We build complete arms for a large robot manufacturer that reopens our prices every year. We need a left hand for its humanoid: a five-fingered robot hand with its wrist and forearm, for handling goods and tools made for people in warehouses and homes.

Every finger must curl at all three joints, and the thumb must meet the index fingertip. A held object must stay held if power fails. The hand must see out of palm and back, because shelves hide the work from the head's cameras. People work beside it, so nothing at the wrist may pinch, and the forearm's covering must come off for washing. Use is indoors and dry, through whole shifts.

It is a premium product, but its price must be able to fall. The maker is a mechatronics firm with its own machining, assembly and electronics, and suppliers for castings, mouldings, pressings, gears, springs, sheet metal, printing, textiles and heat treatment.

The robot's elbow gives four M4 screws on a 52 mm circle, round a clear bore of 44 mm, with 24 V and CAN FD.

| Target | Value |
|---|---|
| Volume | 12,000 left hands a year |
| Mass beyond the elbow | 1.5 kg |
| Average power | 40 W |
| Payload in the palm, any attitude | 3 kg |
| Push of each straight finger | at least 10 N |
| Fingers, open to closed | at most 0.6 s |
| Lightest touch felt | 3 g |
| Life | 1 million grasps |
| Hand, length / width over fingers | at most 225 / 100 mm |
| Elbow face to middle fingertip | at most 440 mm |
| Forearm across | at most 85 mm |
| Wrist roll / pitch, each alone | ±100° / ±60° |
| Wrist yaw, to thumb / away | 10° / 40° |
| Wrist speed | at least 150°/s |

---

## What 3 kg asks of wrist and fingers

A load in the palm sits about 119 mm from the pitch axis, so it asks 3 × 9.81 × 0.119 = 3.5 Nm. The hand's own weight adds an estimated 0.6 Nm. With the wrist bent over, the roll axis sees about the same. I size all three wrist axes for 5 Nm continuous and 12 Nm peak.

With the palm down, four fingers share 29.4 N, or 7.4 N each. The 10 N push on a straight finger is therefore the harder case.

## Holding a grasp without current

A plain gear train would run backwards under load and need current or a brake in every finger. A single-start worm needs neither. With module 0.5 on a 6 mm pitch diameter, its lead angle is atan(0.5/6) = 4.8°, while friction of 0.1 gives a friction angle of about 6°.

Each finger has a 12 mm coreless gearmotor of 18:1 and a wheel of 25 teeth. At peak, 10 mNm × 18 × 25 = 4.5 Nm before losses. I count on 30%, which leaves 1.35 Nm at the knuckle. The worm is hardened 42CrMo4 and the wheel phosphor bronze, throated so that its flanks follow the worm round. The wheel grips its hub by a spring ring that slips at 1.6 Nm, so a locked finger can be forced open.

## Six motors for sixteen joints

A motor at every joint fails on length: the motor and its gear measure 41 mm, and the longest finger segment is 30.5 mm. Tendons from the forearm would have to cross two wrist axes and would need retensioning. I put the motors in the palm behind the knuckles and let rigid links bend the outer joints.

Two stamped links, one on each side, run from the knuckle housing to the middle segment. A third bends the end joint. On the middle finger, the spot over the touch sensor then travels 104 mm per radian of knuckle, so the push is 1.35 / 0.104 = 13 N. The ring finger gives the same, and the other two slightly more. At the extreme tip, all but the index finger give about 1.35 / 0.123 = 11 N. A 16:1 gear would leave them 9.8 N there, just short of the 10 N asked. Links and hinges run on hardened pins and steel studs, and a spring at the end joint keeps the play to one side.

The middle and ring fingers share all their segments, links and pads, and three fingers share one knuckle housing. The little finger's motor lies 3° askew to stay under the back cover, which costs a second housing and wheel.

## A thumb that carries its own motor

If the thumb's bending motor stayed in the palm, its drive would have to pass through the swing axis, and every swing would also bend the thumb. Instead the motor is screwed into the thumb's base on that axis and swings with it. Its 24:1 gear gives 1.8 Nm on the same 30%.

A second motor swings the base through 160:1 and a pair of 15 and 35 teeth: 4 mNm × 160 × 35/15 = 1.5 Nm, or about 1 Nm after losses. A 12 N pinch about 39 mm off the swing axis asks 0.47 Nm.

## One wrist drive, made three times

Three drives of different sizes would save some grams. One design gives 36,000 nearly equal drives a year, which helps more in price talks. Each is 45 mm across and 40 mm long, with a frameless motor, a 100:1 strain wave gear, a crossed roller bearing and a hollow middle for cables. The motor's 0.075 Nm × 100 leaves 5 Nm after a third is lost. At 180°/s that is 5 × 3.14 = 16 W, for which the 25 W motor gives 0.075 × 314 = 24 W.

At the roll drive, the payload hangs 250 mm beyond the output and bends it with 7.4 Nm. A second bearing, 45 × 55 × 6, sits round the drive 28.5 mm behind the first. Taken as a couple, that is 7.4 / 0.0285 = 260 N on each, before the arm's own weight.

## The pitch drive does not fit its joint

The wrist's dome is 47 mm across. A 45 mm drive inside it would leave no way for the yoke and cables. The pitch drive therefore lies across the forearm, 86 mm back, and works through a crank, rod and lever of 15 mm radius.

The rod's force rises toward the ends of travel, so the controller caps it near 1 kN. That allows 12 Nm up to 35°, and at 60°, where travel ends, still 975 × 0.015 × cos 60° = 7.3 Nm. The rod is 42CrMo4, 3 mm thick and 5.1 mm high at its hollows, which lie 2.65 mm off the line of force. There it sees 975/15.3 + 975 × 2.65/13 = 262 MPa, while 42CrMo4, hardened and tempered, yields at 900 MPa and endures about 500 MPa in reversal. Metal stops at ±62° act on the lever and on the crank separately, so the rod carries no stop's force.

## Metal where it carries, soft where it touches

Segments, housings and frames are die-cast, because their pockets and ribs would cost too much to mill at this volume. The alloy is magnesium AZ91D: less stiff than A380, but a third lighter, which saves about 146 g. Only the five end segments are A380, as the silicone tips bond more surely to it. The castings get 1° of draft. The segments' channels open toward the palm for the core, and only seats, faces and holes are machined. The wrist drives' housings are turned, since they are round and need true bearing seats. Links and flat plates are blanked, and the hand's covers and forearm shells are moulded PC-ABS.

The grip pads are NBR. The fingertips are silicone with a small magnet inside, and a field sensor above it reads how the silicone gives. Foam lines the top of the cuff's arch. The knit sleeve's piping presses into a groove and peels out for washing.

## Wires through moving joints

Three cables pass the hollow roll drive and lie as a loose coil in the elbow's cup. Two go on as a loose turn round the pitch axle, and the hand's own cable passes the hollow yaw drive. One board under the palm cover runs all six finger and thumb motors. A flat flex follows each digit to its sensors. Both cameras are bought modules.

## Building and repairing

The wrist drives, finger modules and thumb are built and tested aside. The fingers go on the palm frame with two screws and two dowels each, and then the thumb and board follow. The forearm grows from the elbow flange: roll drive, collar, frame, pitch drive, wrist, rod and side plate. The finished hand goes on with four M3 screws and one plug before its covers close. For service, the palm pad peels off to free two cover screws.

## Check against the brief

The model that follows doesn't have the brakes and the wider gap at the cuff yet; both must be in before release.

- **Volume and price:** tooling suits 12,000 a year; the price is not costed.
- **Mass:** missed. The estimate is 1.53 kg against 1.5 kg, and the brakes will add to it; three equal drives are part of the reason. With all castings of A380 it would be 1.68 kg. What stays over 1.5 kg, brakes included, is a question for the buyer.
- **Average power:** to be tested, with the current that holds the brakes open. Peaks reach (4 + 3.7) A × 24 V = 185 W for moments.
- **Whole shifts:** not shown. How warm the wrist drives run under shells and knit has to be worked out, then measured over a shift.
- **Payload:** the wrist meets it, with 4.1 Nm against 5 Nm even at 60° of pitch. The grasp itself is to be tested on real objects.
- **Finger push:** not sure yet. The sums above give 13 N over the touch sensor and 11 N at the extreme tip of the weakest finger. It is still to be tested, as the 30% is a guess and the end joint's spring takes a little of the push.
- **Closing time:** met, 90° at 178°/s takes 0.51 s.
- **Touch of 3 g:** to be tested.
- **Life:** to be tested. The wheel's flanks are the weak spot, at an estimated 650 MPa at a finger's peak and 750 MPa in the thumb. Cast tin bronzes are rated at about 425 to 520 MPa for long life (DIN 3996), so the load over a million grasps must be worked out before release. If it is too much, the wheel needs more width or a stronger bronze.
- **Hand size:** met, 201 mm long and about 90 mm over the fingers.
- **Elbow to fingertip:** met, 398 mm.
- **Elbow's mount:** met across, with four M4 threads on 52 mm, a cup that reaches 19.6 mm from the axis in a bore of 22 mm radius, and 24 V and CAN FD on its plug. Cup and plug stand 65 mm deep in that bore; the buyer must say whether the elbow has the room.
- **Forearm:** met, 75 mm from side to side and about 80 mm over its rounded corners.
- **Wrist ranges:** met, ±120°, ±60°, and 15° and 45°. At -70° of pitch the hand would meet the cuff from about 33° of yaw. It isn't shown that -60° clears the cuff at every yaw. That has to be worked out, and until then the controller must keep far pitch and far yaw apart.
- **Wrist speed:** met, 180°/s.
- **Thumb to index fingertip:** met, at 41° of the index knuckle and 78° of thumb swing.
- **Sight:** met, with one camera looking out of the palm and one out of the back.
- **Washing:** to be tested. The piping peels out, but the knit has to stretch over the hand.
- **Pinching at the wrist:** missed, and to be tested once changed. Foam lines the cuff's arch, and pitch ends at the 60° asked, but there the hand still comes close to the cuff. Hand and cuff must stay a finger's 25 mm (ISO 13854) apart at any yaw, with the rod and lever still covered; how has to be worked out.
- **Power failure:** missed. The worms hold the digits' bends, to be tested under vibration. The thumb's swing has no lock, so a pinch may loosen; its motor needs a brake that closes without current and holds the full 1 Nm of the swing, so at least 1 / (160 × 35/15) = 0.0027 Nm. Only about 5 mm is free between that motor and the palm cover's front wall, so room for the brake is still to be found. The wrist has no brakes, and a load takes it to its stops; each drive needs one of 4.1 / 100 = 0.041 Nm plus a margin to stop a moving load, which adds length and weight. At the yaw drive, that length must not eat into the gap at the cuff.

The finger and thumb joints have no seals, which limits the hand to dry work.

design.py (build123d, millimetres) builds the pieces and their assembly, and ends with product, the parts list, where each made piece names the folder of its shop programs. Its other words: bodies: what moves as one, the first standing still; joins: how the copies of a body hold; joints: a tree, each at 0 in the pose drawn; stops: copies that meet at the end of a range; loops: pins that close a linkage; couples: gears, screws, belts and cables; springs: their two ends; cables: drawn only; order: each copy with the way it comes from, and how far; show: about six seconds of the product at work; stands: false if it is held, hung or bolted down; mounted: what a wall, door or bench holds; part_of: the larger machine; yearly: how many are made in a year; spec: the ratings, loads, sizes and flows of such a product; drives: what moves each axis; tools: tool points with their payload. Part 1 of 5:

FILE: design.py
"""Left hand, wrist and forearm of a humanoid robot: 16 joints on six gearmotors, and three wrist drives."""

import math
from bisect import bisect
from collections import defaultdict, namedtuple
from functools import cache
from itertools import accumulate

from build123d import *

# Links have X toward the fingertips, Y toward the little finger and Z out of the back of the hand.

# ---------------------------------------------------------------- shop sizes
DRAFT = 1  # degrees, on die-cast and moulded walls
PRESS = 0.02  # a hole is this much under what is pressed into it
SHRINK_FIT = 0.06  # and this much where it is large and runs warm
SEAT = 0.006  # and this much under a bearing's ring, which is also set with retaining compound
BOND = 0.03  # this much over what is bonded into it, with retaining compound
PLAY = 0.05  # and this much over what runs in it
RUN, REGISTER = 0.03, 0.01  # a ground journal is this much under its bush, and a spigot that centres gears this much under its seat
GAP = 0.4  # between covers that move past each other
DOWEL_FLOAT = 0.4  # a slot is this much longer than its dowel
LEAD_IN, EDGE = 0.3, 0.15  # chamfers of seats, and of bearings' rings
PITCH = {1.6: 0.35, 2: 0.4, 2.5: 0.45, 3: 0.5, 4: 0.7, 9: 0.5, 18: 1}
CLEARANCE = {1.6: 1.8, 2: 2.4, 2.2: 2.6, 2.5: 2.9, 3: 3.4, 4: 4.5}
CAP_HEAD = {1.6: 3, 2: 3.8, 2.5: 4.5, 3: 5.5}  # ISO 4762
SUNK_HEAD = {2.5: 5.6, 3: 6.7}  # ISO 10642
# A drive's cable has two 0.2 mm2 cores (0.85 across) and a CAN pair (0.5); the hand's has four such cores, a CAN pair, the stop line and two coaxes; all are fine-stranded under FEP, in a PUR jacket
HARNESS, HAND_CABLE, COAX, TWIN_LEAD = (2.2, "black rubber"), (2.9, "black rubber"), (0.64, "grey plastic"), (1, "black plastic")
PHASE_LEAD, HALL_LEAD, DRIVE_CORE, DIGIT_CABLE = (0.7, "red plastic"), (0.5, "blue plastic"), (0.85, "red plastic"), (0.3, "black plastic")
PLUG_HIGH, FLAT_PLUG, FLEX_HIGH = 6.3, (1.6, 4.6), 0.6  # where leads enter, above a board: a mated JST SH upright; one that lies flat, and how far out; a flex
DRIVE_PLUG = (1, 2.5)  # the same for the drive board's Hirose DF65, which is pressed on from above
CONNECTOR, CONNECTOR_NOSE, CONNECTOR_EAR = (15, 5.6, 8, 6), (12.6, 3.2, 3.5), (10, 5.7, 1.6)  # wide, thick, length of socket and of plug; wide, thick, deep; its screw across and along, thick

# ---------------------------------------------------------------- worm drive of a digit
MODULE, WHEEL_TEETH, WHEEL_SHIFT, WORM_PITCH_D, BACKLASH = 0.5, 25, 0.5, 6, 0.07  # the profile shift thickens the bronze teeth
WORM_Z = (MODULE * WHEEL_TEETH + WORM_PITCH_D) / 2 + MODULE * WHEEL_SHIFT
LEAD_ANGLE = math.degrees(math.atan(MODULE / WORM_PITCH_D))  # under 5 degrees: the worm holds a grasp without current
WORM_TIP, WORM_END, WORM_SHOULDER = 2.4, -4.4, -6.5  # along the finger, from the knuckle's axis
WORM_NECK, WORM_ROOM, RIM_HOLLOW = 4.7, 7.3, WORM_PITCH_D / 2 - MODULE  # the wheel's rim is hollowed to that radius
TIP_BUSH, TIP_FLANGE, TIP_BUSH_AT, WORM_STUB = (2, 4, 1.5), (5, 0.45), WORM_TIP + 0.1, 1.98  # carries the worm's far end; its flange takes the thrust of opening
THRUST_BEARING, TAIL_BUSH = (4, 8, 3.5), (4, 8, 2.5)  # F4-8M takes the thrust of a grasp
WORM_TAIL, WORM_SEAT = WORM_SHOULDER - THRUST_BEARING[2] - TAIL_BUSH[2], WORM_SHOULDER + 0.3
# The wheel is hard-drawn CuSn8, throated, and is run in against its polished worm. It sits on its hub by a tolerance ring, which slips before teeth or pins yield, and lets a locked digit be forced open.
WHEEL_D, WHEEL_WIDTH, THROAT_WIDTH = 14.2, 4, 3  # the flanks bear over the throat's width, and are eased beyond it
WHEEL_HUB, TOLERANCE_RING, WHEEL_ROOM = (8, 4.3), (8, 9, 4), (7.3, 2.3)  # hub: across, long; room: radius, half width
SLIP_TORQUES = {"Finger": 1.6, "Thumb": 2.2}
# The axle steps down from the link's side, so that each step passes freely until it is home: across, and its flat from the centre.
AXLE_HEAD, AXLE_MIDDLE, AXLE_TAIL, AXLE_LENGTH = (6, 2.5), (5, 2), (4, 1.5), 17.4
NEAR_BUSH, FAR_BUSH = (AXLE_MIDDLE[0], 6, 2.5), (AXLE_TAIL[0], 6, 2.5)
MOTOR_D, MOTOR_NOSE, MOTOR_THREAD = 12, 3, 9  # coreless gearmotors with an M9 x 0.5 nose
BEND_MOTOR, SWING_MOTOR = (28, 13), (20, 18)  # lengths of the motor and, without the nose, of its gear: two stages, and three
WORM_SKEW = 3  # degrees: the little finger's worm and motor lie this far askew to its wheel, which keeps the motor under the back cover
SHAFT_D, SHAFT_FLAT, SHAFT_GRIP = 2, 0.8, 3
THUMB_SHAFT = (3, 1)  # across, and its flat from the centre
MOTOR_FACE = WORM_TAIL - MOTOR_NOSE
HOUSING_R, HOUSING_HALF, NOSE_END, NOSE_TOP = 8.5, 4.8, 4.2, 14.8
BARREL_HALF, BARREL_FRONT, FOOT = 5.8, -5.1, -1
FOOT_SCREWS, FOOT_DOWELS, FOOT_TAIL = [(-11.8, 3.3), (-11.8, -3.3)], [(-13.4, 0), (-21.4, 0)], (-23.8, 2.6, 2.4)  # the second dowel stands in a slot of the tail: its end, half width and top
CAP_EDGE = -1.2

# ---------------------------------------------------------------- digits
# A joint: half width, height of the back, ceiling of the channel, floor, radius of the tongue, front of its notch,
# pin of the link that starts there (on the tongue), pin of the link that ends there (in the ear),
# how much higher the back stands before, at and behind the joint, whether the ears are domed, and how full the back is (2: an ellipse).
Knuckle = namedtuple("Knuckle", "half high ceiling floor tongue notch starts ends crown domed fullness", defaults=(False, 2.8))
ROOT_JOINT = Knuckle(9, 15, 11.2, 5, 0, 4.6, (5.6, 1.2), None, (0, 0, -0.5))
MID_JOINT = Knuckle(8.6, 9, 6.4, 5, 8.3, 4.6, (3.1, 1.2), (4, -3.2), (0.7, 0.7, -0.3))
END_JOINT = Knuckle(8.2, 8, 5.4, 5, 6.8, 2.6, None, (3.4, -3.2), (0.7, 0, 0))
THUMB_ROOT = Knuckle(10, 16, 9.4, 5, 0, 6, (1.7, 5.5), None, (0, -1.6, 1.2), fullness=1.8)  # its lean shoulders clear the yaw drive at full swing
THUMB_MID = Knuckle(10, 13, 9.4, 6.5, 12.7, 5.5, (3, 2), (2.2, -4.2), (2, 0, -0.1), True)
THUMB_END = Knuckle(9.5, 10.3, 7, 6.5, 10, 4.8, None, (1, -4.8), (1.1, 0, 0), True)
PROXIMAL = {"Long": 30.5, "Medium": 27.5, "Short": 23}
MIDDLE = {"Long": 22.5, "Short": 19.5}
THUMB_LENGTHS, THUMB_BENDS = (21, 25), (36, 18)
EAR, CHANNEL, TONGUE, TONGUE_GAP, SLOT, SLOT_TOP, WEB = 5, 6.15, 4.45, 0.25, 2.35, 4.4, 9.5
SEAM_GROOVE = (0.6, 0.4)  # across each finger's tongues, and across the wrist's lid: wide, deep
END_SEAM, NOSE_CORNER = 1.6, 2.2  # the end joint's seam lies this far before its axis; the knuckle's tongue is rounded
PIN_D, HINGE_PIN, START_PIN, FOOT_PIN, STUD_D, STUD_FOOT = 2, 16, 4, 3, 3, 2.25
HINGE_BUSH = (PIN_D + RUN, 3, 2)  # two in each tongue
LINK_THICK, LINK_SIDE, LINK_EYE, LINK_SHANK = 1, 4.9, 1, 1.3  # eye: the metal round a pin
FINGERTIP = ((-EAR - 1, 8.2, 8.6, 7.5), (6, 8.2, 7.8, 7.4), (22, 7.9, 6.6, 6.6))  # along, half width, back, pad
THUMB_TIP = ((-10.3, 9.5, 10.3, 10), (4, 9.5, 10.2, 9.8), (15, 9.2, 9.4, 8.8), (26, 8.4, 7.9, 7.6), (37, 7, 5.6, 5.4))
# pad: where the silicone begins; board: the middle of the tactile board; tilt: how the seam and the board rise toward the tip; nose: where the seam turns up, so that the tip is all silicone
Tip = namedtuple("Tip", "joint rows dome pad board tilt nose")
FINGER_END, THUMB_TIP_END = Tip(END_JOINT, FINGERTIP, 8.5, 4.9, 14.2, 0, 19.2), Tip(THUMB_END, THUMB_TIP, 7, 7.4, 27, 11, 31.8)
TIP_SEAM, TACTILE_BOARD, TACTILE_Z, TACTILE_MAGNET = -0.4, (7, 8, 0.8), 1.3, (3, 1)  # the board stands this far over the seam
PAD_LENGTHS, PAD_WIDTH, PAD_THICK = {"Long": 13.4, "Medium": 9, "Short": 6}, 15.4, 2.1
CARRIER, CARRIER_KEY, PAD_DIMPLES = 0.8, 0.7, 2.4  # a stiff plate under each pad, with a key between the segment's walls; the dimples' pitch
THUMB_PAD = [(2.2, 9, 13.6), (11, 9, 11.6), (20.5, 8.8, 9.8)]
# The spring at the end joint pushes its digit open, so that links and teeth bear on the side that a grasp loads
SPRING_WIRE, SPRING_R, SPRING_TURNS, SPRING_LEGS, SPRING_PITCH = 0.6, 2.8, 6, (7, 2.7), 0.62  # the second leg counts from the tongue's edge
SPRING_PRELOADS, SPRING_ARBOR = {"Finger": 70, "Thumb": 115}, (2.1, 4.5, 4.4)
ENCODER_RING, ENCODER_HEAD = (6, 0.8), (3, 3, 0.8)
# knuckle (along, across), fan angle, proximal and middle segment, their pads
FINGERS = {"index": ((98, -27.3), -4, "Medium", "Short", "Long", "Short"),
           "middle": ((104, -4.8), -2, "Long", "Long", "Long", "Medium"),
           "ring": ((98, 17.7), -1, "Long", "Long", "Long", "Medium"),
           "little": ((92, 38.6), 2.8, "Short", "Short", "Medium", "Short")}
KNUCKLE_Z = 5
FINGER_RANGE, THUMB_RANGE = (0, 90), (-23, 12)

# ---------------------------------------------------------------- thumb base
SWING_AXIS, THUMB_ALONG, THUMB_ANGLE, SWING_RANGE = (-20.5, -7), 32, 121.4, (0, 95)  # (across, up) in the hand; the angle from the wrist's direction to the thumb's
# The flexion motor is screwed into the base, on the swing axis, and swings with it. The swing motor lies beside it, toward the little finger.
PINION_TEETH, GEAR_TEETH, SPUR_BACKLASH, SPUR_WIDTH = 15, 35, 0.09, 2.4
PINION_AT, PINION_HUB, PINION_BUSH = (0, MODULE * (PINION_TEETH + GEAR_TEETH) / 2), 5.2, (4, 5, 2.5)
PIVOT_BEARING, SWING_BEARING, THIN_BEARING = (4, 7, 2.5), (12, 18, 4), (10, 15, 3)  # MR74ZZ, 6701, 6700
SHOULDER_D, SHOULDER_PROUD, BASE_FLANGE, JOURNAL_FLATS = 13.8, 0.3, (14.6, 1.2), 11  # the base's shoulder and the gear's hub touch only the 6701's inner ring
# levels along the swing axis, from the wheel's centre toward the wrist
BASE_TOP, SHROUD_TOP, TOP_PLATE, BASE_SHOULDER, SWING_GEAR, MOTOR_PLATE = 7.3, 8.5, (8.8, 11.3), -8.8, MOTOR_FACE, -16.6
GEARBOX_ROOF = BASE_SHOULDER - SWING_BEARING[2]
PIVOT_PIN, SHROUD_R = 8, 11.5
GEARBOX = [(-11, -11, 10.9), (-10.8, 12.4, 5), (-2.8, 19.4, 5), (10.5, 19.4, 4), (15, 8.4, 4), (15, -7, 3), (8, -11, 6)]  # X toward the back of the hand, Y toward the little finger
GEARBOX_SCREWS, GEARBOX_DOWELS = [(-7.8, 10), (12.2, -3)], [(7.2, 16.2), (11.8, 4.6)]
COLUMN, COLUMN_WEB, COLUMN_SCREWS = (3.4, 11.6, 26.5), (3.6, 7.4, 1), (2.5, -4.5)  # half width, from, to; the web passes the index finger's motor: from, to, level of its end
TOP_SCREWS, TOP_DOWELS, TOP_DOWEL = [(19, 0)], [(14.4, 0), (23.8, 0)], 5

# ---------------------------------------------------------------- palm, from the yaw axis
# along, thumb side, little finger's side, palm, back, fullness, seam
BACK_ROWS = [(-22, -24.2, 28.2, 0, 29, 2.6, 23), (17, -34.8, 35.8, 0, 29.6, 2.8, 12), (31, -36.4, 39.7, 0, 29.4, 3, 12), (47, -37.8, 44.2, 0, 28.4, 3.3, 12), (63, -38.2, 46.3, 0, 26.7, 3.6, 12),
             (78, -37.7, 47.6, 0, 24.9, 4.2, 12), (90, -37.4, 48, 0, 23.2, 5, 12), (99, -37.3, 48, 0, 22.3, 5, 12), (120, -37.3, 48, 0, 21, 5, 12)]
PALM_DEPTHS, PALM_FULLNESS = (-18.5, -19.5, -19, -17.6, -16.6, -16, -15.4, -14.4), 3.6
SEAM, COVER_WALL, BACK_DOME, HEEL = 12, 1.5, (21, "dome"), (7, "flat")
RIM = [(-15, 23), (14, SEAM)]
PALM_ROWS = [(*row[:3], deep, 30, PALM_FULLNESS, SEAM) for row, deep in zip(BACK_ROWS[1:], PALM_DEPTHS)]
VALLEYS, VALLEY_DEEP, WEBS, FRONT_TOP = (-16.3, 6.4, 28.1), 3.4, ((107, 3.4), (107.5, 3.6), (102, 2.2)), 0  # webs: end, width
PALM_SWELLS = [((50, -24), 16, 3.8), ((91, -19), 17, 5.6)]  # the balls of the thumb and of the index finger: where, reach, high
BACK_EDGE, PALM_EDGE, KNUCKLE_TABS = 5.5, 7.8, 3.4  # the covers end this far before each knuckle, and reach further between them
LENS, LENS_OPENING, BEZEL = (28.6, 2.3), (7.7, 9.2), (6.6, 8)
PALM_CAMERA, RECESS, RECESS_FLOOR, CAMERA_SEAT = (35, 3.8), ((27.5, 8.6), (53, 5)), -13, -6.5
CAMERA_BARREL, CAMERA_EARS, CAMERA_LENS = (9, 6.4), 8.4, (6, 0.9)
THUMB_OPENING = [(0, -8.9), (47, -8.9, 5), (54, -34, 4), (54, -60), (0, -60)]
THUMB_SKIRT = (19, 53, 3.6)  # from, to, lower edge
PALM_PAD, PALM_PAD_THICK, DIMPLE_PITCH = [(57.5, PALM_CAMERA[1], 3), (70, -30, 3), (87, -30, 4), (92.5, -6, 30), (88, 17, 30), (80, 40, 4), (69, 40, 3)], 1.2, 4.4
PAD_RIM, PAD_STRIP = 2.4, 2  # the pad reaches by a strip to a rim round the camera's recess
# Three screws pass through the palm cover and the frame into the back cover; near the wrist each cover has one of its own
COVER_SCREWS, PALM_SCREW, BACK_SCREW, COVER_SEAT, POST_TOP = [(86.5, VALLEYS[1]), (58.6, -33.1), (78, VALLEYS[2] - 0.4)], (45.5, 26), (44, 4.4), -1, 11.5
FRAME_LOW, FRAME_HIGH, FRAME_STEP = (1, KNUCKLE_Z + FOOT), (19.5, 24), (36, 40.6)
FRAME_PLAN = [(-13, -13, 12.5), (8, -13, 10), (23, -25.5, 4), (40.4, -25.5, 2), (40.4, -12.6), (55, -12.6, 2), (55, -35.5, 3), (80, -35.2, 10), (84, -32.7, 6), (89.4, -33, 1), (89, -19, 3), (90.8, -13.4, 3), (95.2, -12.6, 1), (95, 2.2, 1), (90.2, 4, 3),
              (89.2, 10, 3), (89, 24, 1), (85, 25.8, 2), (83.4, 31, 3), (82.8, 44, 1), (72, 44, 6), (56, 35, 8), (42, 30, 2), (41.4, 26, 0.4), (35, 26, 2), (31, 18, 8), (8, 13, 20), (-13, 13, 12.5)]
FRAME_WINDOW, GEARBOX_WINDOW, FRAME_WALL_END, BRIDGE_LOW = (42.6, 66, 12, 22.6), (40.4, 55, -20, 0.4), -8, 8.6
# Ribs stand between the motors, and cross under them; the first bridges the thumb's gearbox. Each is (from, to, height there and there)
FRAME_RIBS = [((38, -11.3), (89, -11.3), 21, 8), ((38, 8.6), (86, 8.6), 21, 9), ((49, 26.4), (77, 27.4), 8.6, 8.6), ((58, -33.6), (80, -33.6), 9, 8), ((70, -34.4), (70, 28), 8.1, 8.1), ((58, -33), (69, -11), 8.1, 8.1),
              ((58, -11), (70, 8), 8.1, 8.1), ((70, -12), (86, -19.4), 8.1, 8.1)]
RIB_WIDE, HEAD_WELL, CABLE_SLOT = 2.5, (4.4, 0.6), 3.4  # the wells keep the fingers' screws off the thumb's motors; the hand's cable slips in through the slot
HAND_BOARD = [(26, 12, 1), (26, 32.9, 1), (48, 38), (73, 39.5, 1), (73, 22.5, 1), (79, 22.5, 1), (79, 0.5, 1), (48.5, 0.5, 1), (48.5, 12, 1)]
HAND_BOARD_Z, HAND_BOARD_THICK, BOARD_SCREWS, POST_HOLE = -2, 1.6, [(52.5, 4), (57, 30.5), (69.5, 25.5)], 8
# Sockets on the hand board: the harness plugs in from the back, and all others are in the open until the palm cover goes on
HARNESS_SOCKET, SIDE_ENTRY = (29.6, 23.6), ("ring", "little")  # these two lie flat, where the palm cover comes close
PALM_SOCKETS = {"middle": (58.4, 3.6), "index": (64.4, 3.6), "flexion": (70.4, 3.6), "swing": (70.4, 9.2), "ring": (50.4, 34.3), "little": (63.2, 35.3),
                "thumb flex": (38, 16.4), "index flex": (76, 4.4), "middle flex": (76, 11.5), "ring flex": (76, 18.6), "little flex": (70, 34.4)}

# ---------------------------------------------------------------- wrist drive, from its output face inward
DRIVE_D, DRIVE_LENGTH, DRIVE_RATIO = 45, 40, 100
TUBE_D, TUBE_WALL, TUBE_ENDS = 7, 0.5, (-1.5, 41.2)
OUTPUT_CIRCLE, TIE_CIRCLE, MOUNT_CIRCLE = 15, 35, 36  # 4 x M3, 6 x M2.5, 4 x M2.5
SEAL, ROLLER_BEARING, ROLLER_AT, HOUSING_FACE = (23, 28, 2.2), (20, 31, 5), 3, 0.5
SPLINE, SPLINE_AT, SPLIT, SPIGOT = (28.4, 40, 4.5), 14.5, 17, (9, 2.5)  # strain wave gear of size 11
CLAMP_GAP = 0.2  # under the circular spline, so that the tie screws clamp the roller bearing through the spacer
STATOR, STATOR_AT, ROTOR_D, SHAFT_BORE, COLLAR = (17.6, 29, 8), 23, 17, 7.6, (11.4, 0.6)
END_TURNS, TURNS_ROOM = (18.4, 26.6, 2), 0.3  # of the winding: inside, outside, high
SHIELD_D, SHIELD_AT, BOARD_AT, DRIVE_BOARD = 31, 31.2, 37, (7.8, 30.4, 0.8)
END_ROOM = 0.2  # behind the rotor's rear bearing, so that the shield is pressed home without loading the balls
BOARD_CIRCLE, LEAD_HOLE, LEAD_PITCH, PLUG_AT = 24.6, 4.5, 1.5, (-8.3, 0)
HALL_ANGLE, HALL_CIRCLE = 215, 2.6  # where the five leads of the stator's Hall sensors pass the end shield, and the circle that they stand on
THERMAL_PAD = (21, 30.4, 0.3)  # insulates the board from the end shield, and passes its heat on
LEAD_BUSH, CABLE_BUSH = (3.9, LEAD_HOLE - BOND, 3.3), (TUBE_D - 2 * TUBE_WALL, TUBE_D, 4)  # keep leads and cables off metal edges
GROMMET, GROMMET_GRIP = (5.4, 8.8, 1.5, 1.2), 0.2  # over a tube's rear end: bore, outside, depth of its skirt, thickness of its lip; the skirt is this much under the tube
OUTPUT_MAGNET, MAGNET_AT = (TUBE_D + BOND, 11, 1.5), 38
PILOT = (28.6, 30.9, 0.8)  # the ring on which a drive is centred
STOP_PIN, STOP_PIN_R, STOP_PIN_DEEP, STOP_PIN_ANGLES = (4, 12), 19, 7.2, (77, -100)  # the yaw drive has both pins, on which the palm frame stops; the pitch drive has the first, for its crank

# ---------------------------------------------------------------- wrist and forearm, from the pitch axis
YAW_AT, YAW_HEIGHT, ROLL_AT, PITCH_DRIVE_AT, PITCH_FACE = 42, 179, -128, -86, 16.4
WRIST_RANGES = {"forearm roll": (-120, 120), "wrist pitch": (-60, 60), "wrist yaw": (-15, 45)}
WRIST_STOPS = {"forearm roll": (-123, 123), "wrist pitch": (-62, 62), "wrist yaw": (-17, 47)}  # metal meets metal just past the controller's ranges
ROLL_BEARING, ROLL_BEARING_AT = (DRIVE_D, 55, 6), 31  # 6709, round the roll drive: with the drive's own bearing it takes the forearm's bending
COLLAR_FLOOR, COLLAR_PAD, COLLAR_BORE, COLLAR_WALL, COLLAR_RIM = 4.5, (22, 0.8), 52.8, 2, 61
ROLL_LUG, LUG_INSIDE, LUG_GAP = 20, 28.2, 0.4  # the collar's lug, in degrees
DOME_LIP = 0.6
DOME_R, DOME_WALL, DOME_RIM, NECK_R, NECK_WALL, NECK_ENDS = 23.5, 2, (1.6, 50), 22, 1.5, (0.3, 30)  # rim: its top, and the radius of its arch
NECK_DRAFT, NECK_NOTCHES = 0.7, (-53, -33)  # degrees
WINDOW, WINDOW_R, WINDOW_BACK, WINDOW_END, PIN_WINDOW = 18.7, 13.2, 9.6, (-3, 7.6), (13.6, -6.5, -6)  # beside the dome, for the rod and the cables
STEM_HALF, STEM_START, YOKE_PLATE, LID_HIGH, LID_SLOPE, LID_WALL = 14, 6.5, 5, 3.8, 60, 1.2
LID_LAND, STEM_CHAMFER, LID_SEAM = 1.2, 1.6, 11  # the lid's upright edge; its chamfer is this many times as wide along the stem as round the drive
CABLE_WAY = [(9.5, -11.4, 2), (22, -11.4, 8), (33, -6.8, 8), (46.8, -4.8, 4), (46.8, 4.8, 4), (29, 4.8, 3), (22, -3.8, 3), (9.5, -3.8, 2)]
YOKE_RIB = [(9, -3, 1), (21.4, -3, 3), (28.6, 5.4, 3), (55, 5.4, 1), (55, 8.9, 1), (29, 8.9, 3), (23, 5.5, 3), (9, 5.5, 1)]
RIB_HIGH = 2.2
SPINE_HALF, YOKE_CHEEK, NOSE = 3, (10.5, 2.9), (-21.1, 3)  # cheek: middle, half width
PITCH_BEARING, PITCH_BUSH, PITCH_AXLE_D = (8, 16, 4), (8, 10, 4), 9  # the ball bearing locates the axle; the bush takes the rod's force
CRANK_R, CRANK_THICK, CRANK_PIN, BUSH = 15, 2.6, 5, (5, 7, 3)
LEVER_THICK, LEVER_HUB, PEG_R, PEG_LENGTH = 5, 7, 11.5, 6  # the lever stands on the axle, and its peg turns the yoke
CRANK_EAR = (21, 4.5, 9)  # two ears meet the pitch drive's stop pin: reach, width at the tip and at the axis
PITCH_STOP, STOP_LOBE, STOP_NOTCH = (10.5, -38), 3.2, (10, 11.8)  # the lever's stop pin: radius, angle
ROD_SIDE, CHEEK_IN, CHEEK_OUT, CHEEK_R = 19.2, 22.6, 26.6, 11
FLANGE, POST = (6, 12), (-58, -39, 8, 15)  # thick, half width; from, to, inner and outer side
CLIP_AT, CLIP_LOOP, CLIP_WALL, SOCKET_AT = (-42.4, -10), -17.3, 0.8, (-61.4, -14.8)  # on the palm-side post: the clip's screw, the middle of its loop; the wrist's socket
SIDE_SCREWS = [(ROLL_AT + 2.7, -7), (ROLL_AT + 2.7, 7), (-54.4, -11.5), (-48.2, -11.5)]
SIDE_DOWELS, SIDE_DOWEL, PITCH_PILOT, STUB_PLAY = [(ROLL_AT + 2.7, 0), (-42.5, -11.5)], (3, 8), SHIELD_D - RUN, 0.08  # the dowels' holes and the pitch drive's pilot are cut in one holding
PITCH_COIL, ROLL_COIL = (10, 6), (9.8, 8, 66, 1.5)  # the cables' radius and pitch round the pitch axle; and in the elbow's cup, with the level where their even turns begin, and how many
PLUG_BOOT = (15, 3)  # potted round the connector's leads, which takes their pull
ELBOW_D, ELBOW_THICK, ELBOW_CIRCLE, ELBOW_CUP, PLUG_THREAD = 62, 5, 52, (26.4, 30, 58, 5), 18  # 4 x M4 on 52; cup: inside, outside, high, roof
ELBOW_CHANNEL = (17.6, 3.6)  # in the cup's wall, for the roll drive's own cable: how far out, wide
# along, thumb side, little finger's side, palm, back, fullness, seam
SLEEVE_ROWS = [(-171.5, -34.4, 40.4, -36, 36, 2.8, 0), (-145, -35.4, 38, -35.6, 35.6, 2.8, 0), (-129, -36, 36, -35, 35, 2.8, 0), (-114, -36, 34.5, -34.6, 34.6, 2.8, 0), (-99, -36, 33.3, -34.2, 34.2, 2.8, 0),
               (-84, -35.5, 32.2, -33.6, 33.6, 2.8, 0), (-74, -34.5, 31.7, -33, 33, 2.8, 0), (-64, -32.3, 31.5, -32, 32, 2.9, 0), (-49, -31.3, 31, -30.8, 30.8, 3.2, 0), (-34, -30.5, 30.5, -29.6, 29.6, 3.5, 0),
               (-21, -29.7, 29.7, -28.6, 28.6, 3.6, 0), (0, -29.5, 29.5, -28, 28, 3.4, 0), (13, -29.3, 29.3, -27.6, 27.6, 3.1, 0), (18, -28.3, 28.3, -26.8, 26.8, 3, 0), (22, -26.4, 26.4, -25.4, 25.4, 3, 0)]
FABRIC, SHELL_WALL, FOAM, SLEEVE_STEPS = 0.6, 1.2, 4, 32
CUFF_END, CHEEK_TIP, ARCH_HALF, ARCH_R, ARCH_TOPS, SHELL_RIM = 21, 4, 24.3, 17, {1: -21.5, -1: -28}, 1.4
HEM, HEM_RIB, LIP_END, CHEEK_ROOM = (1, 1.9), 0.8, 14, 13.4  # the knit's edge is bound with piping, which turns in and is pressed into a groove: wide, deep from the surface; the rib round that; where the groove's lip ends; the rib clears the cheeks
SHELL_SCREWS = [(ROLL_AT + 3.4, 0), (-51, 0)]


# ---------------------------------------------------------------- sketches and features
SIDE = Plane.XZ  # side outlines are (x, z)
UP, DOWN, ALONG, BACK, LEFT, RIGHT = (0, 0, 1), (0, 0, -1), (1, 0, 0), (-1, 0, 0), (0, 1, 0), (0, -1, 0)
Bore = namedtuple("Bore", "kind at along d depth blind sink", defaults=(False, 0))  # kind: drill, ream, tap or seat (flat floor)


def tan(degrees):
    return math.tan(math.radians(degrees))


def polar(r, degrees):
    return r * math.cos(math.radians(degrees)), r * math.sin(math.radians(degrees))


def circle_of(diameter, count, first=0):
    return [polar(diameter / 2, first + 360 * k / count) for k in range(count)]


def contour(points):
    """The sketch inside corners (x, y), or (x, y, radius) where one is rounded."""
    if sum(a[0] * b[1] - a[1] * b[0] for a, b in zip(points, [*points[1:], points[0]])) < 0:
        points = points[::-1]
    spots, ends, edges = [Vector(p[0], p[1]) for p in points], [], []
    for k, p in enumerate(points):
        a, b = ((spots[(k + step) % len(spots)] - spots[k]).normalized() for step in (-1, 1))
        r, half = p[2] if len(p) > 2 else 0, math.radians(a.get_angle(b)) / 2
        ends.append((spots[k] + a * r / math.tan(half), spots[k] + (a + b).normalized() * r * (1 / math.sin(half) - 1), spots[k] + b * r / math.tan(half)) if r else (spots[k],))
    for here, there in zip(ends, ends[1:] + ends[:1]):
        edges += [Edge.make_three_point_arc(*here)] if len(here) > 1 else []
        edges += [Edge.make_line(here[-1], there[0])] if (here[-1] - there[0]).length > 1e-7 else []
    face = Face(Wire(edges))
    return face if face.normal_at().Z > 0 else -face


def box_outline(x0, x1, y0, y1, r=0):
    return [(x0, y0, r), (x1, y0, r), (x1, y1, r), (x0, y1, r)]


def both_sides(points):
    """An outline from its half above the X axis."""
    return [*points, *((p[0], -p[1], *p[2:]) for p in points[::-1] if p[1])]


def slab(outline, start, end, draft=0, plane=Plane.XY):
    """The outline extruded from start to end along the plane's normal; draft narrows it on the way."""
    face = outline if isinstance(outline, Face) else contour(outline)
    if not draft:
        return Solid.extrude(plane.offset(start) * face, plane.z_dir * (end - start))
    solid = Solid.extrude_taper(face, (0, 0, abs(end - start)), draft)
    return plane.offset(start).location * (solid if end > start else solid.mirror(Plane.XY))


def wedge(profile, half, draft=DRAFT):
    """A side outline, `half` to each side at z = 0, and narrower above by the draft."""
    across = contour([(way * (half - z * tan(draft)), z) for way, z in ((1, -40), (1, 40), (-1, 40), (-1, -40))])
    return (slab(profile, -half - 5, half + 5, plane=SIDE) & slab(across, -200, 200, plane=Plane.YZ)).solid()


def both_ways(outline, low, mid, high, draft=DRAFT, plane=Plane.XY):
    """The outline at the parting, mid, drafted toward both ends."""
    return slab(outline, mid, high, draft, plane).fuse(slab(outline, mid, low, draft, plane))


def post(x, y, d, start, end, draft=DRAFT):
    """A round boss or core pin along Z, d across at start."""
    plane = Plane((x, y, start), x_dir=ALONG, z_dir=UP if end > start else DOWN)
    tip = d / 2 - abs(end - start) * tan(draft)
    return Solid.make_cone(d / 2, tip, abs(end - start), plane) if draft else Solid.make_cylinder(d / 2, abs(end - start), plane)


def spun(profile, plane=Plane.XY):
    """The profile (radius, height) revolved about the plane's normal."""
    return plane.location * Solid.revolve(SIDE * contour(profile), 360, Axis.Z)


def core_depth(bore):
    """How deep the drill goes: under a blind thread it leaves room for the tap's lead."""
    return bore.depth + (2 * PITCH[bore.d] if bore.kind == "tap" and bore.blind else 0)


def core_size(bore):
    return round({"tap": bore.d - PITCH.get(bore.d, 0), "ream": round(bore.d - 0.2, 1)}.get(bore.kind, bore.d), 2)


def holes(bores):
    """What drills, reamers and taps take out."""
    out = []
    for b in bores:
        r, core, deep = b.d / 2, core_size(b) / 2, core_depth(b)
        mouth = [(0, -0.5), (b.sink / 2 + 0.5, -0.5), (r, b.sink / 2 - r)] if b.sink else [(0, -0.5), (r, -0.5)]
        step = [(core, b.depth), (core, deep)] if deep > b.depth else []
        out.append(spun([*mouth, (r, b.depth), *step, (0, deep + core * tan(31) * (b.blind and b.kind != "seat"))], Plane(b.at, z_dir=b.along)))
    return out


def turned(profile, bores=()):
    """A round piece from its profile (radius, height), and its holes."""
    with BuildPart() as part:
        with BuildSketch(SIDE):
            add(contour(profile))
        revolve(axis=Axis.Z)
        if bores:
            add(holes(bores), mode=Mode.SUBTRACT)
    return part.part


def plate(outline, thick, bores):
    """A flat piece and its holes."""
    with BuildPart() as part:
        with BuildSketch():
            add(contour(outline))
        extrude(amount=thick)
        add(holes(bores), mode=Mode.SUBTRACT)
    return part.part


def drilled(casting, bores):
    with BuildPart() as part:
        add(casting)
        add(holes(bores), mode=Mode.SUBTRACT)
    return part.part


def flatted(d, flat):
    """A shaft's or hole's section with one flat, `flat` from the centre toward +Y."""
    half = math.sqrt(d * d / 4 - flat * flat)
    return Face(Wire([Edge.make_three_point_arc((-half, flat), (0, -d / 2), (half, flat)), Edge.make_line((half, flat), (-half, flat))]))


def gear_outline(module, teeth, backlash, shift=0, tip=None, root=None):
    """Involute teeth of 20 degrees, with one on +X."""
    pitch = module * teeth / 2
    base, root, tip = pitch * math.cos(math.radians(20)), root or pitch + (shift - 1.25) * module, tip or pitch + (shift + 1) * module
    roll = lambda r: math.degrees(math.sqrt(max(r / base, 1) ** 2 - 1) - math.acos(min(base / r, 1)))
    half = lambda r: 90 / teeth + math.degrees((shift * module * tan(20) - backlash / 2) / pitch) + roll(pitch) - roll(r)
    middle = (root + tip) / 2
    edges = []
    for k in range(teeth):
        at = lambda r, way, more=0: polar(r, 360 * (k + more) / teeth + way * half(r))
        edges += [Edge.make_three_point_arc(at(root, -1), at(middle, -1), at(tip, -1)), Edge.make_line(at(tip, -1), at(tip, 1)),
                  Edge.make_three_point_arc(at(tip, 1), at(middle, 1), at(root, 1)), Edge.make_line(at(root, 1), at(root, -1, 1))]
    return Face(Wire(edges))


# ---------------------------------------------------------------- sculpted bodies
def arch(x, y0, y1, top, power, mid, slope, dent=None):
    """Half an outline across X at x: y0 to y1 wide at height mid, reaching top. power: 2 an ellipse, 6 nearly square. It leans in from mid by slope; dent(x, y) sinks it."""
    y, half, high, count = (y0 + y1) / 2, (y1 - y0) / 2, top - mid, 40 if dent else 12
    lean, turns = min(slope * abs(high), 0.6 * half), [k * math.pi / 200 for k in range(201)]
    rise = [abs(math.sin(t)) ** (2 / power) if 0 < k < 200 else 0 for k, t in enumerate(turns)]
    across = [y + (half - lean * r) * math.copysign(abs(math.cos(t)) ** (2 / power), math.cos(t)) for t, r in zip(turns, rise)]
    fine = [(v, mid + r * (high - (math.copysign(1, high) * dent(x, v) if dent else 0))) for v, r in zip(across, rise)]
    run = [0, *accumulate(math.dist(a, b) for a, b in zip(fine, fine[1:]))]
    spots = [(bisect(run, s := run[-1] * k / count) - 1, s) for k in range(1, count)]
    points = [fine[0], *([a + (b - a) * (s - run[i]) / (run[i + 1] - run[i]) for a, b in zip(fine[i], fine[i + 1])] for i, s in spots), fine[-1]]
    ways = [Vector(0, -lean, way * high).normalized() * (run[-1] / count) for way in (1, -1)]
    return Edge.make_spline([Vector(x, *p) for p in points], ways, parameters=list(range(count + 1)), scale=False)


def section(x, y0, y1, z0, z1, n, mid, slope, side, dent=None):
    halves = [arch(x, y0, y1, top, power, mid, slope, dent) for way, top, power in zip((1, -1), (z1, z0), n) if side != -way]
    return Wire([*halves, Edge.make_line((x, y0, mid), (x, y1, mid))] if side else halves)


def rounded(row, following, depth, how):
    """Rows that close an end over depth: a "dome", a barrel about "y", or "flat" with an edge of that radius."""
    out = []
    for f in (0.12, 0.2, 0.3, 0.4, 0.5, 0.6, 0.7, 0.8, 0.87, 0.93, 0.97, 0.99, 1):
        share = depth * (1 - math.sqrt(1 - f * f)) / (following[0] - row[0])
        (x, y0, y1, z0, z1), (n, mid) = (a + (b - a) * share for a, b in zip(row[:5], following)), row[5:]
        y, (fy, fz) = (y0 + y1) / 2, {"dome": (f, f), "y": (1, f), "flat": (1, 1)}[how]
        edge = abs(depth) * (1 - f) * (how == "flat")
        out.append((x, y + (y0 - y) * fy + edge, y + (y1 - y) * fy - edge, mid + (z0 - mid) * fz + edge, mid + (z1 - mid) * fz - edge, n, mid))
    return out


def even(rows, count):
    """Rows at even steps, on curves that pass through the given ones and never overshoot them."""
    flat = [(*r[:5], *(r[5] if isinstance(r[5], tuple) else (r[5], r[5])), r[6]) for r in rows]
    steps = [math.hypot(b[0] - a[0], max(abs(v - u) for u, v in zip(a[1:5], b[1:5]))) for a, b in zip(flat, flat[1:])]
    rates = [[(v - u) / h for u, v in zip(a, b)] for a, b, h in zip(flat, flat[1:], steps)]
    slopes = [rates[0], *([2 * p * q / (p + q) if p * q > 0 else 0 for p, q in zip(a, b)] for a, b in zip(rates, rates[1:])), rates[-1]]
    out = []
    for i in range(count):
        s, k = i * sum(steps) / (count - 1), 0
        while k < len(steps) - 1 and s > steps[k]:
            s, k = s - steps[k], k + 1
        t, h = s / steps[k], steps[k]
        r = [(1 + 2 * t) * (1 - t) ** 2 * a + t * (1 - t) ** 2 * h * p + t * t * (3 - 2 * t) * b + t * t * (t - 1) * h * q for a, b, p, q in zip(flat[k], flat[k + 1], slopes[k], slopes[k + 1])]
        out.append((*r[:5], (r[5], r[6]), r[7]))
    return out


def laid(rows, wall=0, start=None, end=None, count=20):
    if wall:
        near = lambda k: (rows[max(k - 1, 0)], rows[min(k + 1, len(rows) - 1)])
        slope = lambda k, i: (near(k)[1][i] - near(k)[0][i]) / (near(k)[1][0] - near(k)[0][0])
        rows = [(r[0], *(r[i] + wall * math.hypot(1, slope(k, i)) * (1 if i % 2 else -1) for i in range(1, 5)), *r[5:]) for k, r in enumerate(rows)]
    for way, how in ((1, start), (-1, end)):
        first, rest = (rows[0], rows[1:]) if way > 0 else (rows[-1], rows[-2::-1])
        first = (first[0] + way * (wall if how else -bool(wall)), *first[1:])
        rows = ((rounded(first, rest[0], way * max(how[0] - wall, 1), how[1]) if how else [first]) + list(rest))[::way]
    return even(rows, count)


def body(rows, wall=0.0, start=None, end=None, side=0, count=20, dent=None, rim=None):
    """A smooth solid along X through rows (x, y0, y1, z0, z1, n, mid). start and end close it, as (depth, how). With wall: the room inside.
    side 1 or -1 gives what lies above or below mid; a room then reaches 1 past it. rim(x) moves the widest line."""
    rows = [(*r[:6], (rim(r[0]) if rim else r[6]) - side * (wall > 0)) for r in laid(rows, wall, start, end, count)]
    near = [(rows[max(k - 1, 0)], rows[min(k + 1, len(rows) - 1)]) for k in range(len(rows))]
    steep = [min(math.hypot(1, max(abs(b[1] - a[1]), abs(b[2] - a[2])) / (b[0] - a[0])), 4) for a, b in near]
    return Solid.make_loft([section(*r, tan(1.5 * DRAFT) * s, side, dent) for r, s in zip(rows, steep)])


def layer(rows, outer, inner, side, count=20):
    """Half a tube through the rows, between two depths under their surface; without inner, all that lies under outer."""
    wires = []
    for x, y0, y1, z0, z1, n, mid in laid(rows, count=count):
        a, b = (arch(x, y0 + deep, y1 - deep, (z1 if side > 0 else z0) - side * deep, n[0], mid, tan(1.5 * DRAFT)) for deep in (outer, inner or outer))
        wires.append(Wire([a, Edge.make_line(a @ 1, b @ 1), b, Edge.make_line(b @ 0, a @ 0)] if inner else [a, Edge.make_line(a @ 1, a @ 0)]))
    return Solid.make_loft(wires)


def blend(points, x):
    """A smooth step through the points (x, value)."""
    k = min(max(bisect([p[0] for p in points], x), 1), len(points) - 1)
    (x0, a), (x1, b) = points[k - 1], points[k]
    t = min(max((x - x0) / (x1 - x0), 0), 1)
    return a + (b - a) * t * t * (3 - 2 * t)


# ---------------------------------------------------------------- standard parts
@cache
def make_screw(d, length, head="cap"):
    """ISO 4762 cap screw, ISO 10642 sunk screw or pan-head screw for plastics; the shank points to -Z."""
    r, tip = d / 2, d * 0.12
    shank = [(0, -length), (r - tip, -length), (r, tip - length)]
    if head == "cap":
        top, profile = d, [*shank, (r, 0), (CAP_HEAD[d] / 2, 0), (CAP_HEAD[d] / 2, 0.9 * d), (CAP_HEAD[d] / 2 - 0.1 * d, d), (0, d)]
    elif head == "sunk":
        top, profile = 0, [*shank, (r, r - SUNK_HEAD[d] / 2), (SUNK_HEAD[d] / 2, 0), (0, 0)]
    else:
        top, profile = 0.8 * d, [(0, -length), (0.2, -length), (r, 0.8 * d - length), (r, 0), (0.95 * d, 0), (0.95 * d, 0.45 * d), (0.65 * d, 0.8 * d), (0, 0.8 * d)]
    with BuildPart() as part:
        revolve(SIDE * contour(profile), Axis.Z)
        with BuildSketch(Plane.XY.offset(top)):
            RegularPolygon(0.36 * d, 6, major_radius=False)
        extrude(amount=-0.5 * d, mode=Mode.SUBTRACT)
    return part.part


@cache
def make_dowel(d, length):
    with BuildPart() as part:
        Cylinder(d / 2, length, align=(Align.CENTER, Align.CENTER, Align.MIN))
        chamfer(part.edges().filter_by(GeomType.CIRCLE), d / 10)
    return part.part


@cache
def make_ring(bore, outside, width):
    with BuildPart() as part:
        with BuildSketch():
            Circle(outside / 2)
            Circle(bore / 2, mode=Mode.SUBTRACT)
        extrude(amount=width)
    return part.part


@cache
def make_bush(bore, outside, width):
    """A plain bush, which comes oversize for a seat of its nominal size."""
    r = (outside + PRESS) / 2
    return turned([(bore / 2, 0), (r - EDGE, 0), (r, EDGE), (r, width - EDGE), (r - EDGE, width), (bore / 2, width)])


@cache
def make_inner_ring(bearing):
    r, outside, width = bearing[0] / 2, bearing[1] / 2, bearing[2]
    track = r + (outside - r) / 3
    return turned([(r + EDGE, 0), (track, 0), (track, width), (r + EDGE, width), (r, width - EDGE), (r, EDGE)])


@cache
def make_outer_ring(bearing):
    r, outside, width = bearing[0] / 2, bearing[1] / 2, bearing[2]
    track, land = r + (outside - r) / 3 + 0.05, outside - (outside - r) / 3
    return turned([(track, 0.3), (land, 0.3), (land, 0), (outside - EDGE, 0), (outside, EDGE), (outside, width - EDGE), (outside - EDGE, width), (land, width), (land, width - 0.3), (track, width - 0.3)])


# ---------------------------------------------------------------- worm drive
WORM_AXIS = Plane((0, 0, WORM_Z), x_dir=LEFT, z_dir=ALONG)
WORM_JOURNAL, WORM_COLLAR, STUB_END = TAIL_BUSH[0] - RUN, THRUST_BEARING[0] + 2 * SEAT, TIP_BUSH_AT + TIP_BUSH[2] + 0.15  # the thrust washer is pressed on dry: m6
THRUST_WASHER = 1.1
COLLAR_END = WORM_SHOULDER - THRUST_BEARING[2] + THRUST_WASHER
WORM_PROFILE = [(0, WORM_TAIL), (WORM_JOURNAL / 2 - 0.2, WORM_TAIL), (WORM_JOURNAL / 2, WORM_TAIL + 0.2), (WORM_JOURNAL / 2, COLLAR_END - 0.2), (WORM_COLLAR / 2, COLLAR_END), (WORM_COLLAR / 2, WORM_SHOULDER), (WORM_NECK / 2, WORM_SHOULDER),
                (WORM_NECK / 2, WORM_END - 0.6), (WORM_PITCH_D / 2 + MODULE, WORM_END + 0.6), (WORM_PITCH_D / 2 + MODULE, WORM_TIP - 0.7), (WORM_PITCH_D / 2 - 0.2, WORM_TIP),
                (WORM_STUB / 2, WORM_TIP), (WORM_STUB / 2, STUB_END - 0.2), (WORM_STUB / 2 - 0.2, STUB_END), (0, STUB_END)]
WORM_PILOT = Bore("drill", (0, 0, WORM_TAIL), UP, 2 * SHAFT_FLAT, SHAFT_GRIP + 1.2, True)
WORM_SOCKET = (SHAFT_D + BOND, SHAFT_FLAT + BOND / 2, SHAFT_GRIP + 0.2)


def worm_groove():
    """Half width of the groove at its root, and the root's radius."""
    return math.pi * MODULE / 4 - 1.2 * MODULE * tan(20), WORM_PITCH_D / 2 - 1.2 * MODULE

@cache
def make_worm():
    lead, (half, root), rise = math.pi * MODULE, worm_groove(), 1.25
    groove = SIDE * contour([(root, -half), (root + rise, -half - rise * tan(20)), (root + rise, half + rise * tan(20)), (root, half)])
    turn = Solid.sweep(groove, Edge.make_helix(lead, lead, root), is_frenet=True)
    with BuildPart() as part:
        revolve(SIDE * contour(WORM_PROFILE), Axis.Z)
        for k in range(-4, 3):
            add(Pos(0, 0, (k + 0.25) * lead) * turn, mode=Mode.SUBTRACT, clean=False)
        add(holes([WORM_PILOT]), mode=Mode.SUBTRACT, clean=False)
        add(slab(flatted(*WORM_SOCKET[:2]), WORM_TAIL, WORM_TAIL + WORM_SOCKET[2]), mode=Mode.SUBTRACT, clean=False)
    return part.part


@cache
def make_worm_bush():
    bore, r, long, (flange, thick) = TIP_BUSH[0] / 2, (TIP_BUSH[1] + PRESS) / 2, TIP_BUSH[2], TIP_FLANGE
    return turned([(bore, 0), (flange / 2, 0), (flange / 2, thick), (r, thick), (r, long - EDGE), (r - EDGE, long), (bore, long)])


def make_thrust_shaft_ring():
    """With the balls and their cage."""
    return make_ring(THRUST_BEARING[0], THRUST_BEARING[1] - 0.2, THRUST_BEARING[2] - THRUST_WASHER)


def make_thrust_housing_ring():
    return make_ring(THRUST_BEARING[0] + 0.2, THRUST_BEARING[1] - RUN, THRUST_WASHER - PLAY)


def throat(z):
    """The profile shift at z from the wheel's middle: the flanks follow the worm round."""
    r = WORM_PITCH_D / 2 + MODULE
    return WHEEL_SHIFT + (r - math.sqrt(r * r - min(abs(z), THROAT_WIDTH / 2) ** 2)) / MODULE


def wheel_profile():
    r, bore, face = WHEEL_D / 2, TOLERANCE_RING[1] / 2, WHEEL_WIDTH / 2
    return [(bore + EDGE, -face), (r, -face), (r, face), (bore + EDGE, face), (bore, face - EDGE), (bore, EDGE - face)]


@cache
def worm_wheel(helix):
    levels = [-WHEEL_WIDTH / 2, *(THROAT_WIDTH * k / 4 for k in range(-2, 3)), WHEEL_WIDTH / 2]
    twist, tip = math.degrees(tan(helix) / (MODULE * WHEEL_TEETH / 2)), lambda z: min(WHEEL_D / 2, WORM_Z - math.sqrt(RIM_HOLLOW ** 2 - z * z))
    root = MODULE * (WHEEL_TEETH / 2 + WHEEL_SHIFT - 1.25)
    with BuildPart() as part:
        add(Solid.make_loft([(Pos(0, 0, z) * Rot(0, 0, z * twist) * gear_outline(MODULE, WHEEL_TEETH, BACKLASH, throat(z), tip(z), root)).outer_wire() for z in levels], ruled=True))
        Cylinder(TOLERANCE_RING[1] / 2, WHEEL_WIDTH, mode=Mode.SUBTRACT)
        chamfer([edge for edge in part.edges().filter_by(GeomType.CIRCLE) if edge.is_closed], EDGE)
    return part.part


def make_worm_wheel():
    return worm_wheel(LEAD_ANGLE)


def make_little_worm_wheel():
    return worm_wheel(LEAD_ANGLE - WORM_SKEW)


HUB_BORE = (AXLE_MIDDLE[0], AXLE_MIDDLE[1] + BOND / 2)


def wheel_hub_profile():
    bore, r, end = AXLE_MIDDLE[1], WHEEL_HUB[0] / 2, WHEEL_HUB[1] / 2
    return [(bore, -end), (r - LEAD_IN, -end), (r, LEAD_IN - end), (r, end - LEAD_IN), (r - LEAD_IN, end), (HUB_BORE[0] / 2 + 0.2, end), (bore, end + bore - HUB_BORE[0] / 2 - 0.2)]


@cache
def make_wheel_hub():
    with BuildPart() as part:
        revolve(SIDE * contour(wheel_hub_profile()), Axis.Z)
        extrude(flatted(*HUB_BORE), WHEEL_HUB[1], both=True, mode=Mode.SUBTRACT)
    return part.part


def make_tolerance_ring():
    return make_ring(TOLERANCE_RING[0] - PRESS, TOLERANCE_RING[1] + PRESS, TOLERANCE_RING[2])


def pin_profile(d, start, end, edge=LEAD_IN):
    return [(0, start), (d / 2 - edge, start), (d / 2, start + edge), (d / 2, end - edge), (d / 2 - edge, end), (0, end)]


AXLE_END, HUB_END = AXLE_LENGTH / 2, WHEEL_HUB[1] / 2
AXLE_STEPS = [(AXLE_TAIL[0] - RUN, -AXLE_END, -HUB_END), (AXLE_MIDDLE[0] - RUN, -HUB_END, CHANNEL), (AXLE_HEAD[0] + PRESS, CHANNEL, AXLE_END)]  # across, from, to
AXLE_FLATS = [(AXLE_TAIL[1], -AXLE_END, -CHANNEL), (AXLE_MIDDLE[1], -HUB_END, HUB_END), (AXLE_HEAD[1] + PRESS, CHANNEL, AXLE_END)]  # the ends of the first two stop on the far ear and on the hub
EAR_HOLES = {1: AXLE_HEAD, -1: (AXLE_TAIL[0] - RUN - PRESS, AXLE_TAIL[1])}


def axle_profile():
    """Each step begins with a cone from the one before."""
    (tail, start, first), (middle, _, second), (head, _, end) = ((size / 2, start, end) for size, start, end in AXLE_STEPS)
    return [(0, start), (tail - LEAD_IN, start), (tail, start + LEAD_IN), (tail, first), (middle, first + 0.4), (middle, second), (head, second + 0.4), (head, end - EDGE), (head - EDGE, end), (0, end)]


@cache
def make_wheel_axle():
    with BuildPart() as part:
        revolve(SIDE * contour(axle_profile()), Axis.Z)
        add([slab(box_outline(-4, 4, flat, 4), start, end) for flat, start, end in AXLE_FLATS], mode=Mode.SUBTRACT)
    return part.part


STUD_STEPS = [(STUD_D + PRESS, STUD_FOOT, HOUSING_HALF), (STUD_D - RUN, HOUSING_HALF, LINK_SIDE + LINK_THICK)]  # across, from, to


def link_stud_profile():
    (seat, start, step), (journal, _, end), edge = *STUD_STEPS, 0.1
    return [(0, start), (seat / 2 - edge, start), (seat / 2, start + edge), (seat / 2, step), (journal / 2, step + edge), (journal / 2, end - edge), (journal / 2 - edge, end), (0, end)]


@cache
def make_link_stud():
    return turned(link_stud_profile())


def wheel_pocket(deep=12):
    r, half = WHEEL_ROOM
    flank = [(HOUSING_R + 0.6, -deep), (HOUSING_R + 0.1, CAP_EDGE), (r - CAP_EDGE * tan(DRAFT), CAP_EDGE), (r - r * tan(DRAFT), r, r - 0.3)]
    return wedge([*flank, *((-x, *rest) for x, *rest in flank[::-1])], half)


def worm_core(tail):
    """The room round the worm, and the cored bore behind it."""
    r, seat, tip = WORM_ROOM / 2, TAIL_BUSH[1] / 2 - 0.25, TIP_BUSH_AT + TIP_FLANGE[1]
    return spun([(0, tail), (seat + (WORM_SEAT - tail) * tan(DRAFT / 2), tail), (seat, WORM_SEAT), (r + (tip - WORM_SEAT) * tan(DRAFT / 2), WORM_SEAT), (r, tip, 0.5), (0, tip)], WORM_AXIS)


def wheel_case():
    """The round case of the worm wheel, drafted both ways from its axis."""
    side = box_outline(-HOUSING_R, HOUSING_R, -HOUSING_R, HOUSING_R, HOUSING_R)
    return wedge(side, HOUSING_HALF) & wedge(side, HOUSING_HALF, -DRAFT)


def barrel(end, foot, askew=Rot(0, 0, 0)):
    """What holds the worm's bearings."""
    top = WORM_Z + BARREL_HALF
    across = both_sides([*([(foot, BARREL_HALF)] if foot else []), (0, BARREL_HALF), (top, BARREL_HALF - top * tan(DRAFT), 5)])
    front = wedge([(end - 2, -2), (BARREL_FRONT, -2), (BARREL_FRONT, 0), (BARREL_FRONT - top * tan(DRAFT), top + 1), (end - 2, top + 1)], 8)
    return slab(across, end, BARREL_FRONT + 1, plane=Plane((0, 0, 0), x_dir=UP, z_dir=ALONG)) & askew * front


def foot_tail():
    """Under the motor; its top is drafted for the side core."""
    end, half, top = FOOT_TAIL
    plan = both_sides([(end, half, half - 0.6), (MOTOR_FACE + 1, half + 2)])
    return (slab(plan, FOOT, top + 1, DRAFT) & slab([(end - 1, FOOT), (end - 1, top), (MOTOR_FACE + 2, top + (MOTOR_FACE + 3 - end) * tan(DRAFT)), (MOTOR_FACE + 2, FOOT)], -9, 9, plane=SIDE)).solid()


def dowel_slot(dowels, d=PIN_D):
    """Of two dowels, the first places a piece; the second, in this slot, only keeps it from turning. The slot is drawn about that dowel."""
    (x0, y0), (x1, y1) = dowels
    with BuildSketch() as sketch:
        SlotOverall(d + DOWEL_FLOAT, d + PRESS, rotation=math.degrees(math.atan2(y1 - y0, x1 - x0)))
    return sketch.face()


def dowel_bores(dowels, level, along, thick, d=PIN_D):
    """The first dowel's hole, and the hole from which the slot is broached."""
    return [Bore("ream", (*dowels[0], level), along, d + PRESS, thick + 1, sink=d + 0.4), Bore("drill", (*dowels[1], level), along, d, thick + 1, sink=d + DOWEL_FLOAT + 0.2)]


@cache
def knuckle_housing_casting(skew=0):
    """X runs along the worm; the wheel's case and the nose run with the finger."""
    r, askew = HOUSING_R, Rot(0, 0, -skew)
    with BuildPart() as part:
        add(askew * wedge([(BARREL_FRONT - 1, 0), (NOSE_END + NOSE_TOP * tan(DRAFT), 0), (NOSE_END, NOSE_TOP - 0.3, 1.8), (BARREL_FRONT - 1, NOSE_TOP + 0.2)], HOUSING_HALF))
        add(askew * slab(both_sides([(-r, HOUSING_HALF + 0.05), (NOSE_END + 0.3, HOUSING_HALF + 0.05, NOSE_CORNER + 0.2)]), -0.5, NOSE_TOP + 1, DRAFT), mode=Mode.INTERSECT)
        add(askew * wheel_case())
        add(askew * slab([(-6, -r - 1), (6, -r - 1), (6, NOSE_TOP - 1.5), (2.6, NOSE_TOP - 0.1, 6), (-2.6, NOSE_TOP - 0.1, 6), (-6, NOSE_TOP - 1.5)], -r - 1, r + 1, plane=Plane.YZ), mode=Mode.INTERSECT)
        add([barrel(MOTOR_FACE, FOOT, askew), foot_tail()])
        if skew:  # the barrel's corner keeps off the finger's ear
            add(slab([(-10, -9), (-4.5, -9), (-4.5, 0.45 - BARREL_HALF), (-10, -0.1 - BARREL_HALF)], FOOT - 0.1, NOSE_TOP + 1, -DRAFT), mode=Mode.SUBTRACT)
        add([askew * wheel_pocket(), worm_core(MOTOR_FACE - 1)], mode=Mode.SUBTRACT)
    return part.part


def seat_across(x, half, size):
    """A reamed hole right across, with a lead-in at both ends."""
    return [Bore("drill", (x, -half, 0), LEFT, size - 0.2, 1, sink=size + 0.4), Bore("ream", (x, half, 0), RIGHT, size, 2 * half + 1, sink=size + 0.4)]


def axle_bores(stud):
    """The axle's seat, and a hole in each wall for a link's stud."""
    return [*seat_across(0, HOUSING_HALF, NEAR_BUSH[1]), *(Bore("ream", (stud[0], side * HOUSING_HALF, stud[1]), (0, -side, 0), STUD_D, 3.4, sink=STUD_D + 0.4) for side in (1, -1))]


WORM_BORES = [Bore("seat", (MOTOR_FACE, 0, WORM_Z), ALONG, TAIL_BUSH[1], WORM_SEAT - MOTOR_FACE, True), Bore("tap", (MOTOR_FACE, 0, WORM_Z), ALONG, MOTOR_THREAD, MOTOR_NOSE + 0.2, True)]
TIP_BORE = Bore("ream", (NOSE_END + 0.6, 0, WORM_Z), BACK, TIP_BUSH[1], NOSE_END - WORM_TIP + 0.6)
FOOT_BORES = [*(Bore("tap", (*p, FOOT), UP, 2, 4.3, True) for p in FOOT_SCREWS), Bore("ream", (*FOOT_DOWELS[0], FOOT), UP, PIN_D + PRESS, 2.4, True, PIN_D + 0.4),
              Bore("drill", (*FOOT_DOWELS[1], FOOT), UP, PIN_D, FOOT_TAIL[2] - FOOT + 0.3, sink=PIN_D + DOWEL_FLOAT + 0.2)]


def knuckle_bores(skew):
    turn = lambda v: tuple(Vector(v).rotate(Axis.Z, -skew))
    return [*(b._replace(at=turn(b.at), along=turn(b.along)) for b in axle_bores(ROOT_JOINT.starts)), *FOOT_BORES]


@cache
def knuckle_housing(skew):
    with BuildPart() as part:
        add(knuckle_housing_casting(skew))
        add(holes([*WORM_BORES, TIP_BORE, *knuckle_bores(skew)]), mode=Mode.SUBTRACT)
        add(Pos(*FOOT_DOWELS[1]) * slab(dowel_slot(FOOT_DOWELS), FOOT, FOOT_TAIL[2] + 1), mode=Mode.SUBTRACT)
    return part.part


def make_knuckle_housing():
    return knuckle_housing(0)


def make_little_knuckle_housing():
    return knuckle_housing(WORM_SKEW)


@cache
def make_grease_cap():
    r, half = WHEEL_ROOM
    with BuildPart() as part:
        with BuildSketch():
            Circle(HOUSING_R)
            Circle(r, mode=Mode.SUBTRACT)
            add(contour(box_outline(-HOUSING_R, HOUSING_R, -HOUSING_R - 1, CAP_EDGE)), mode=Mode.INTERSECT)
        extrude(amount=half + 0.04, both=True)
    return part.part
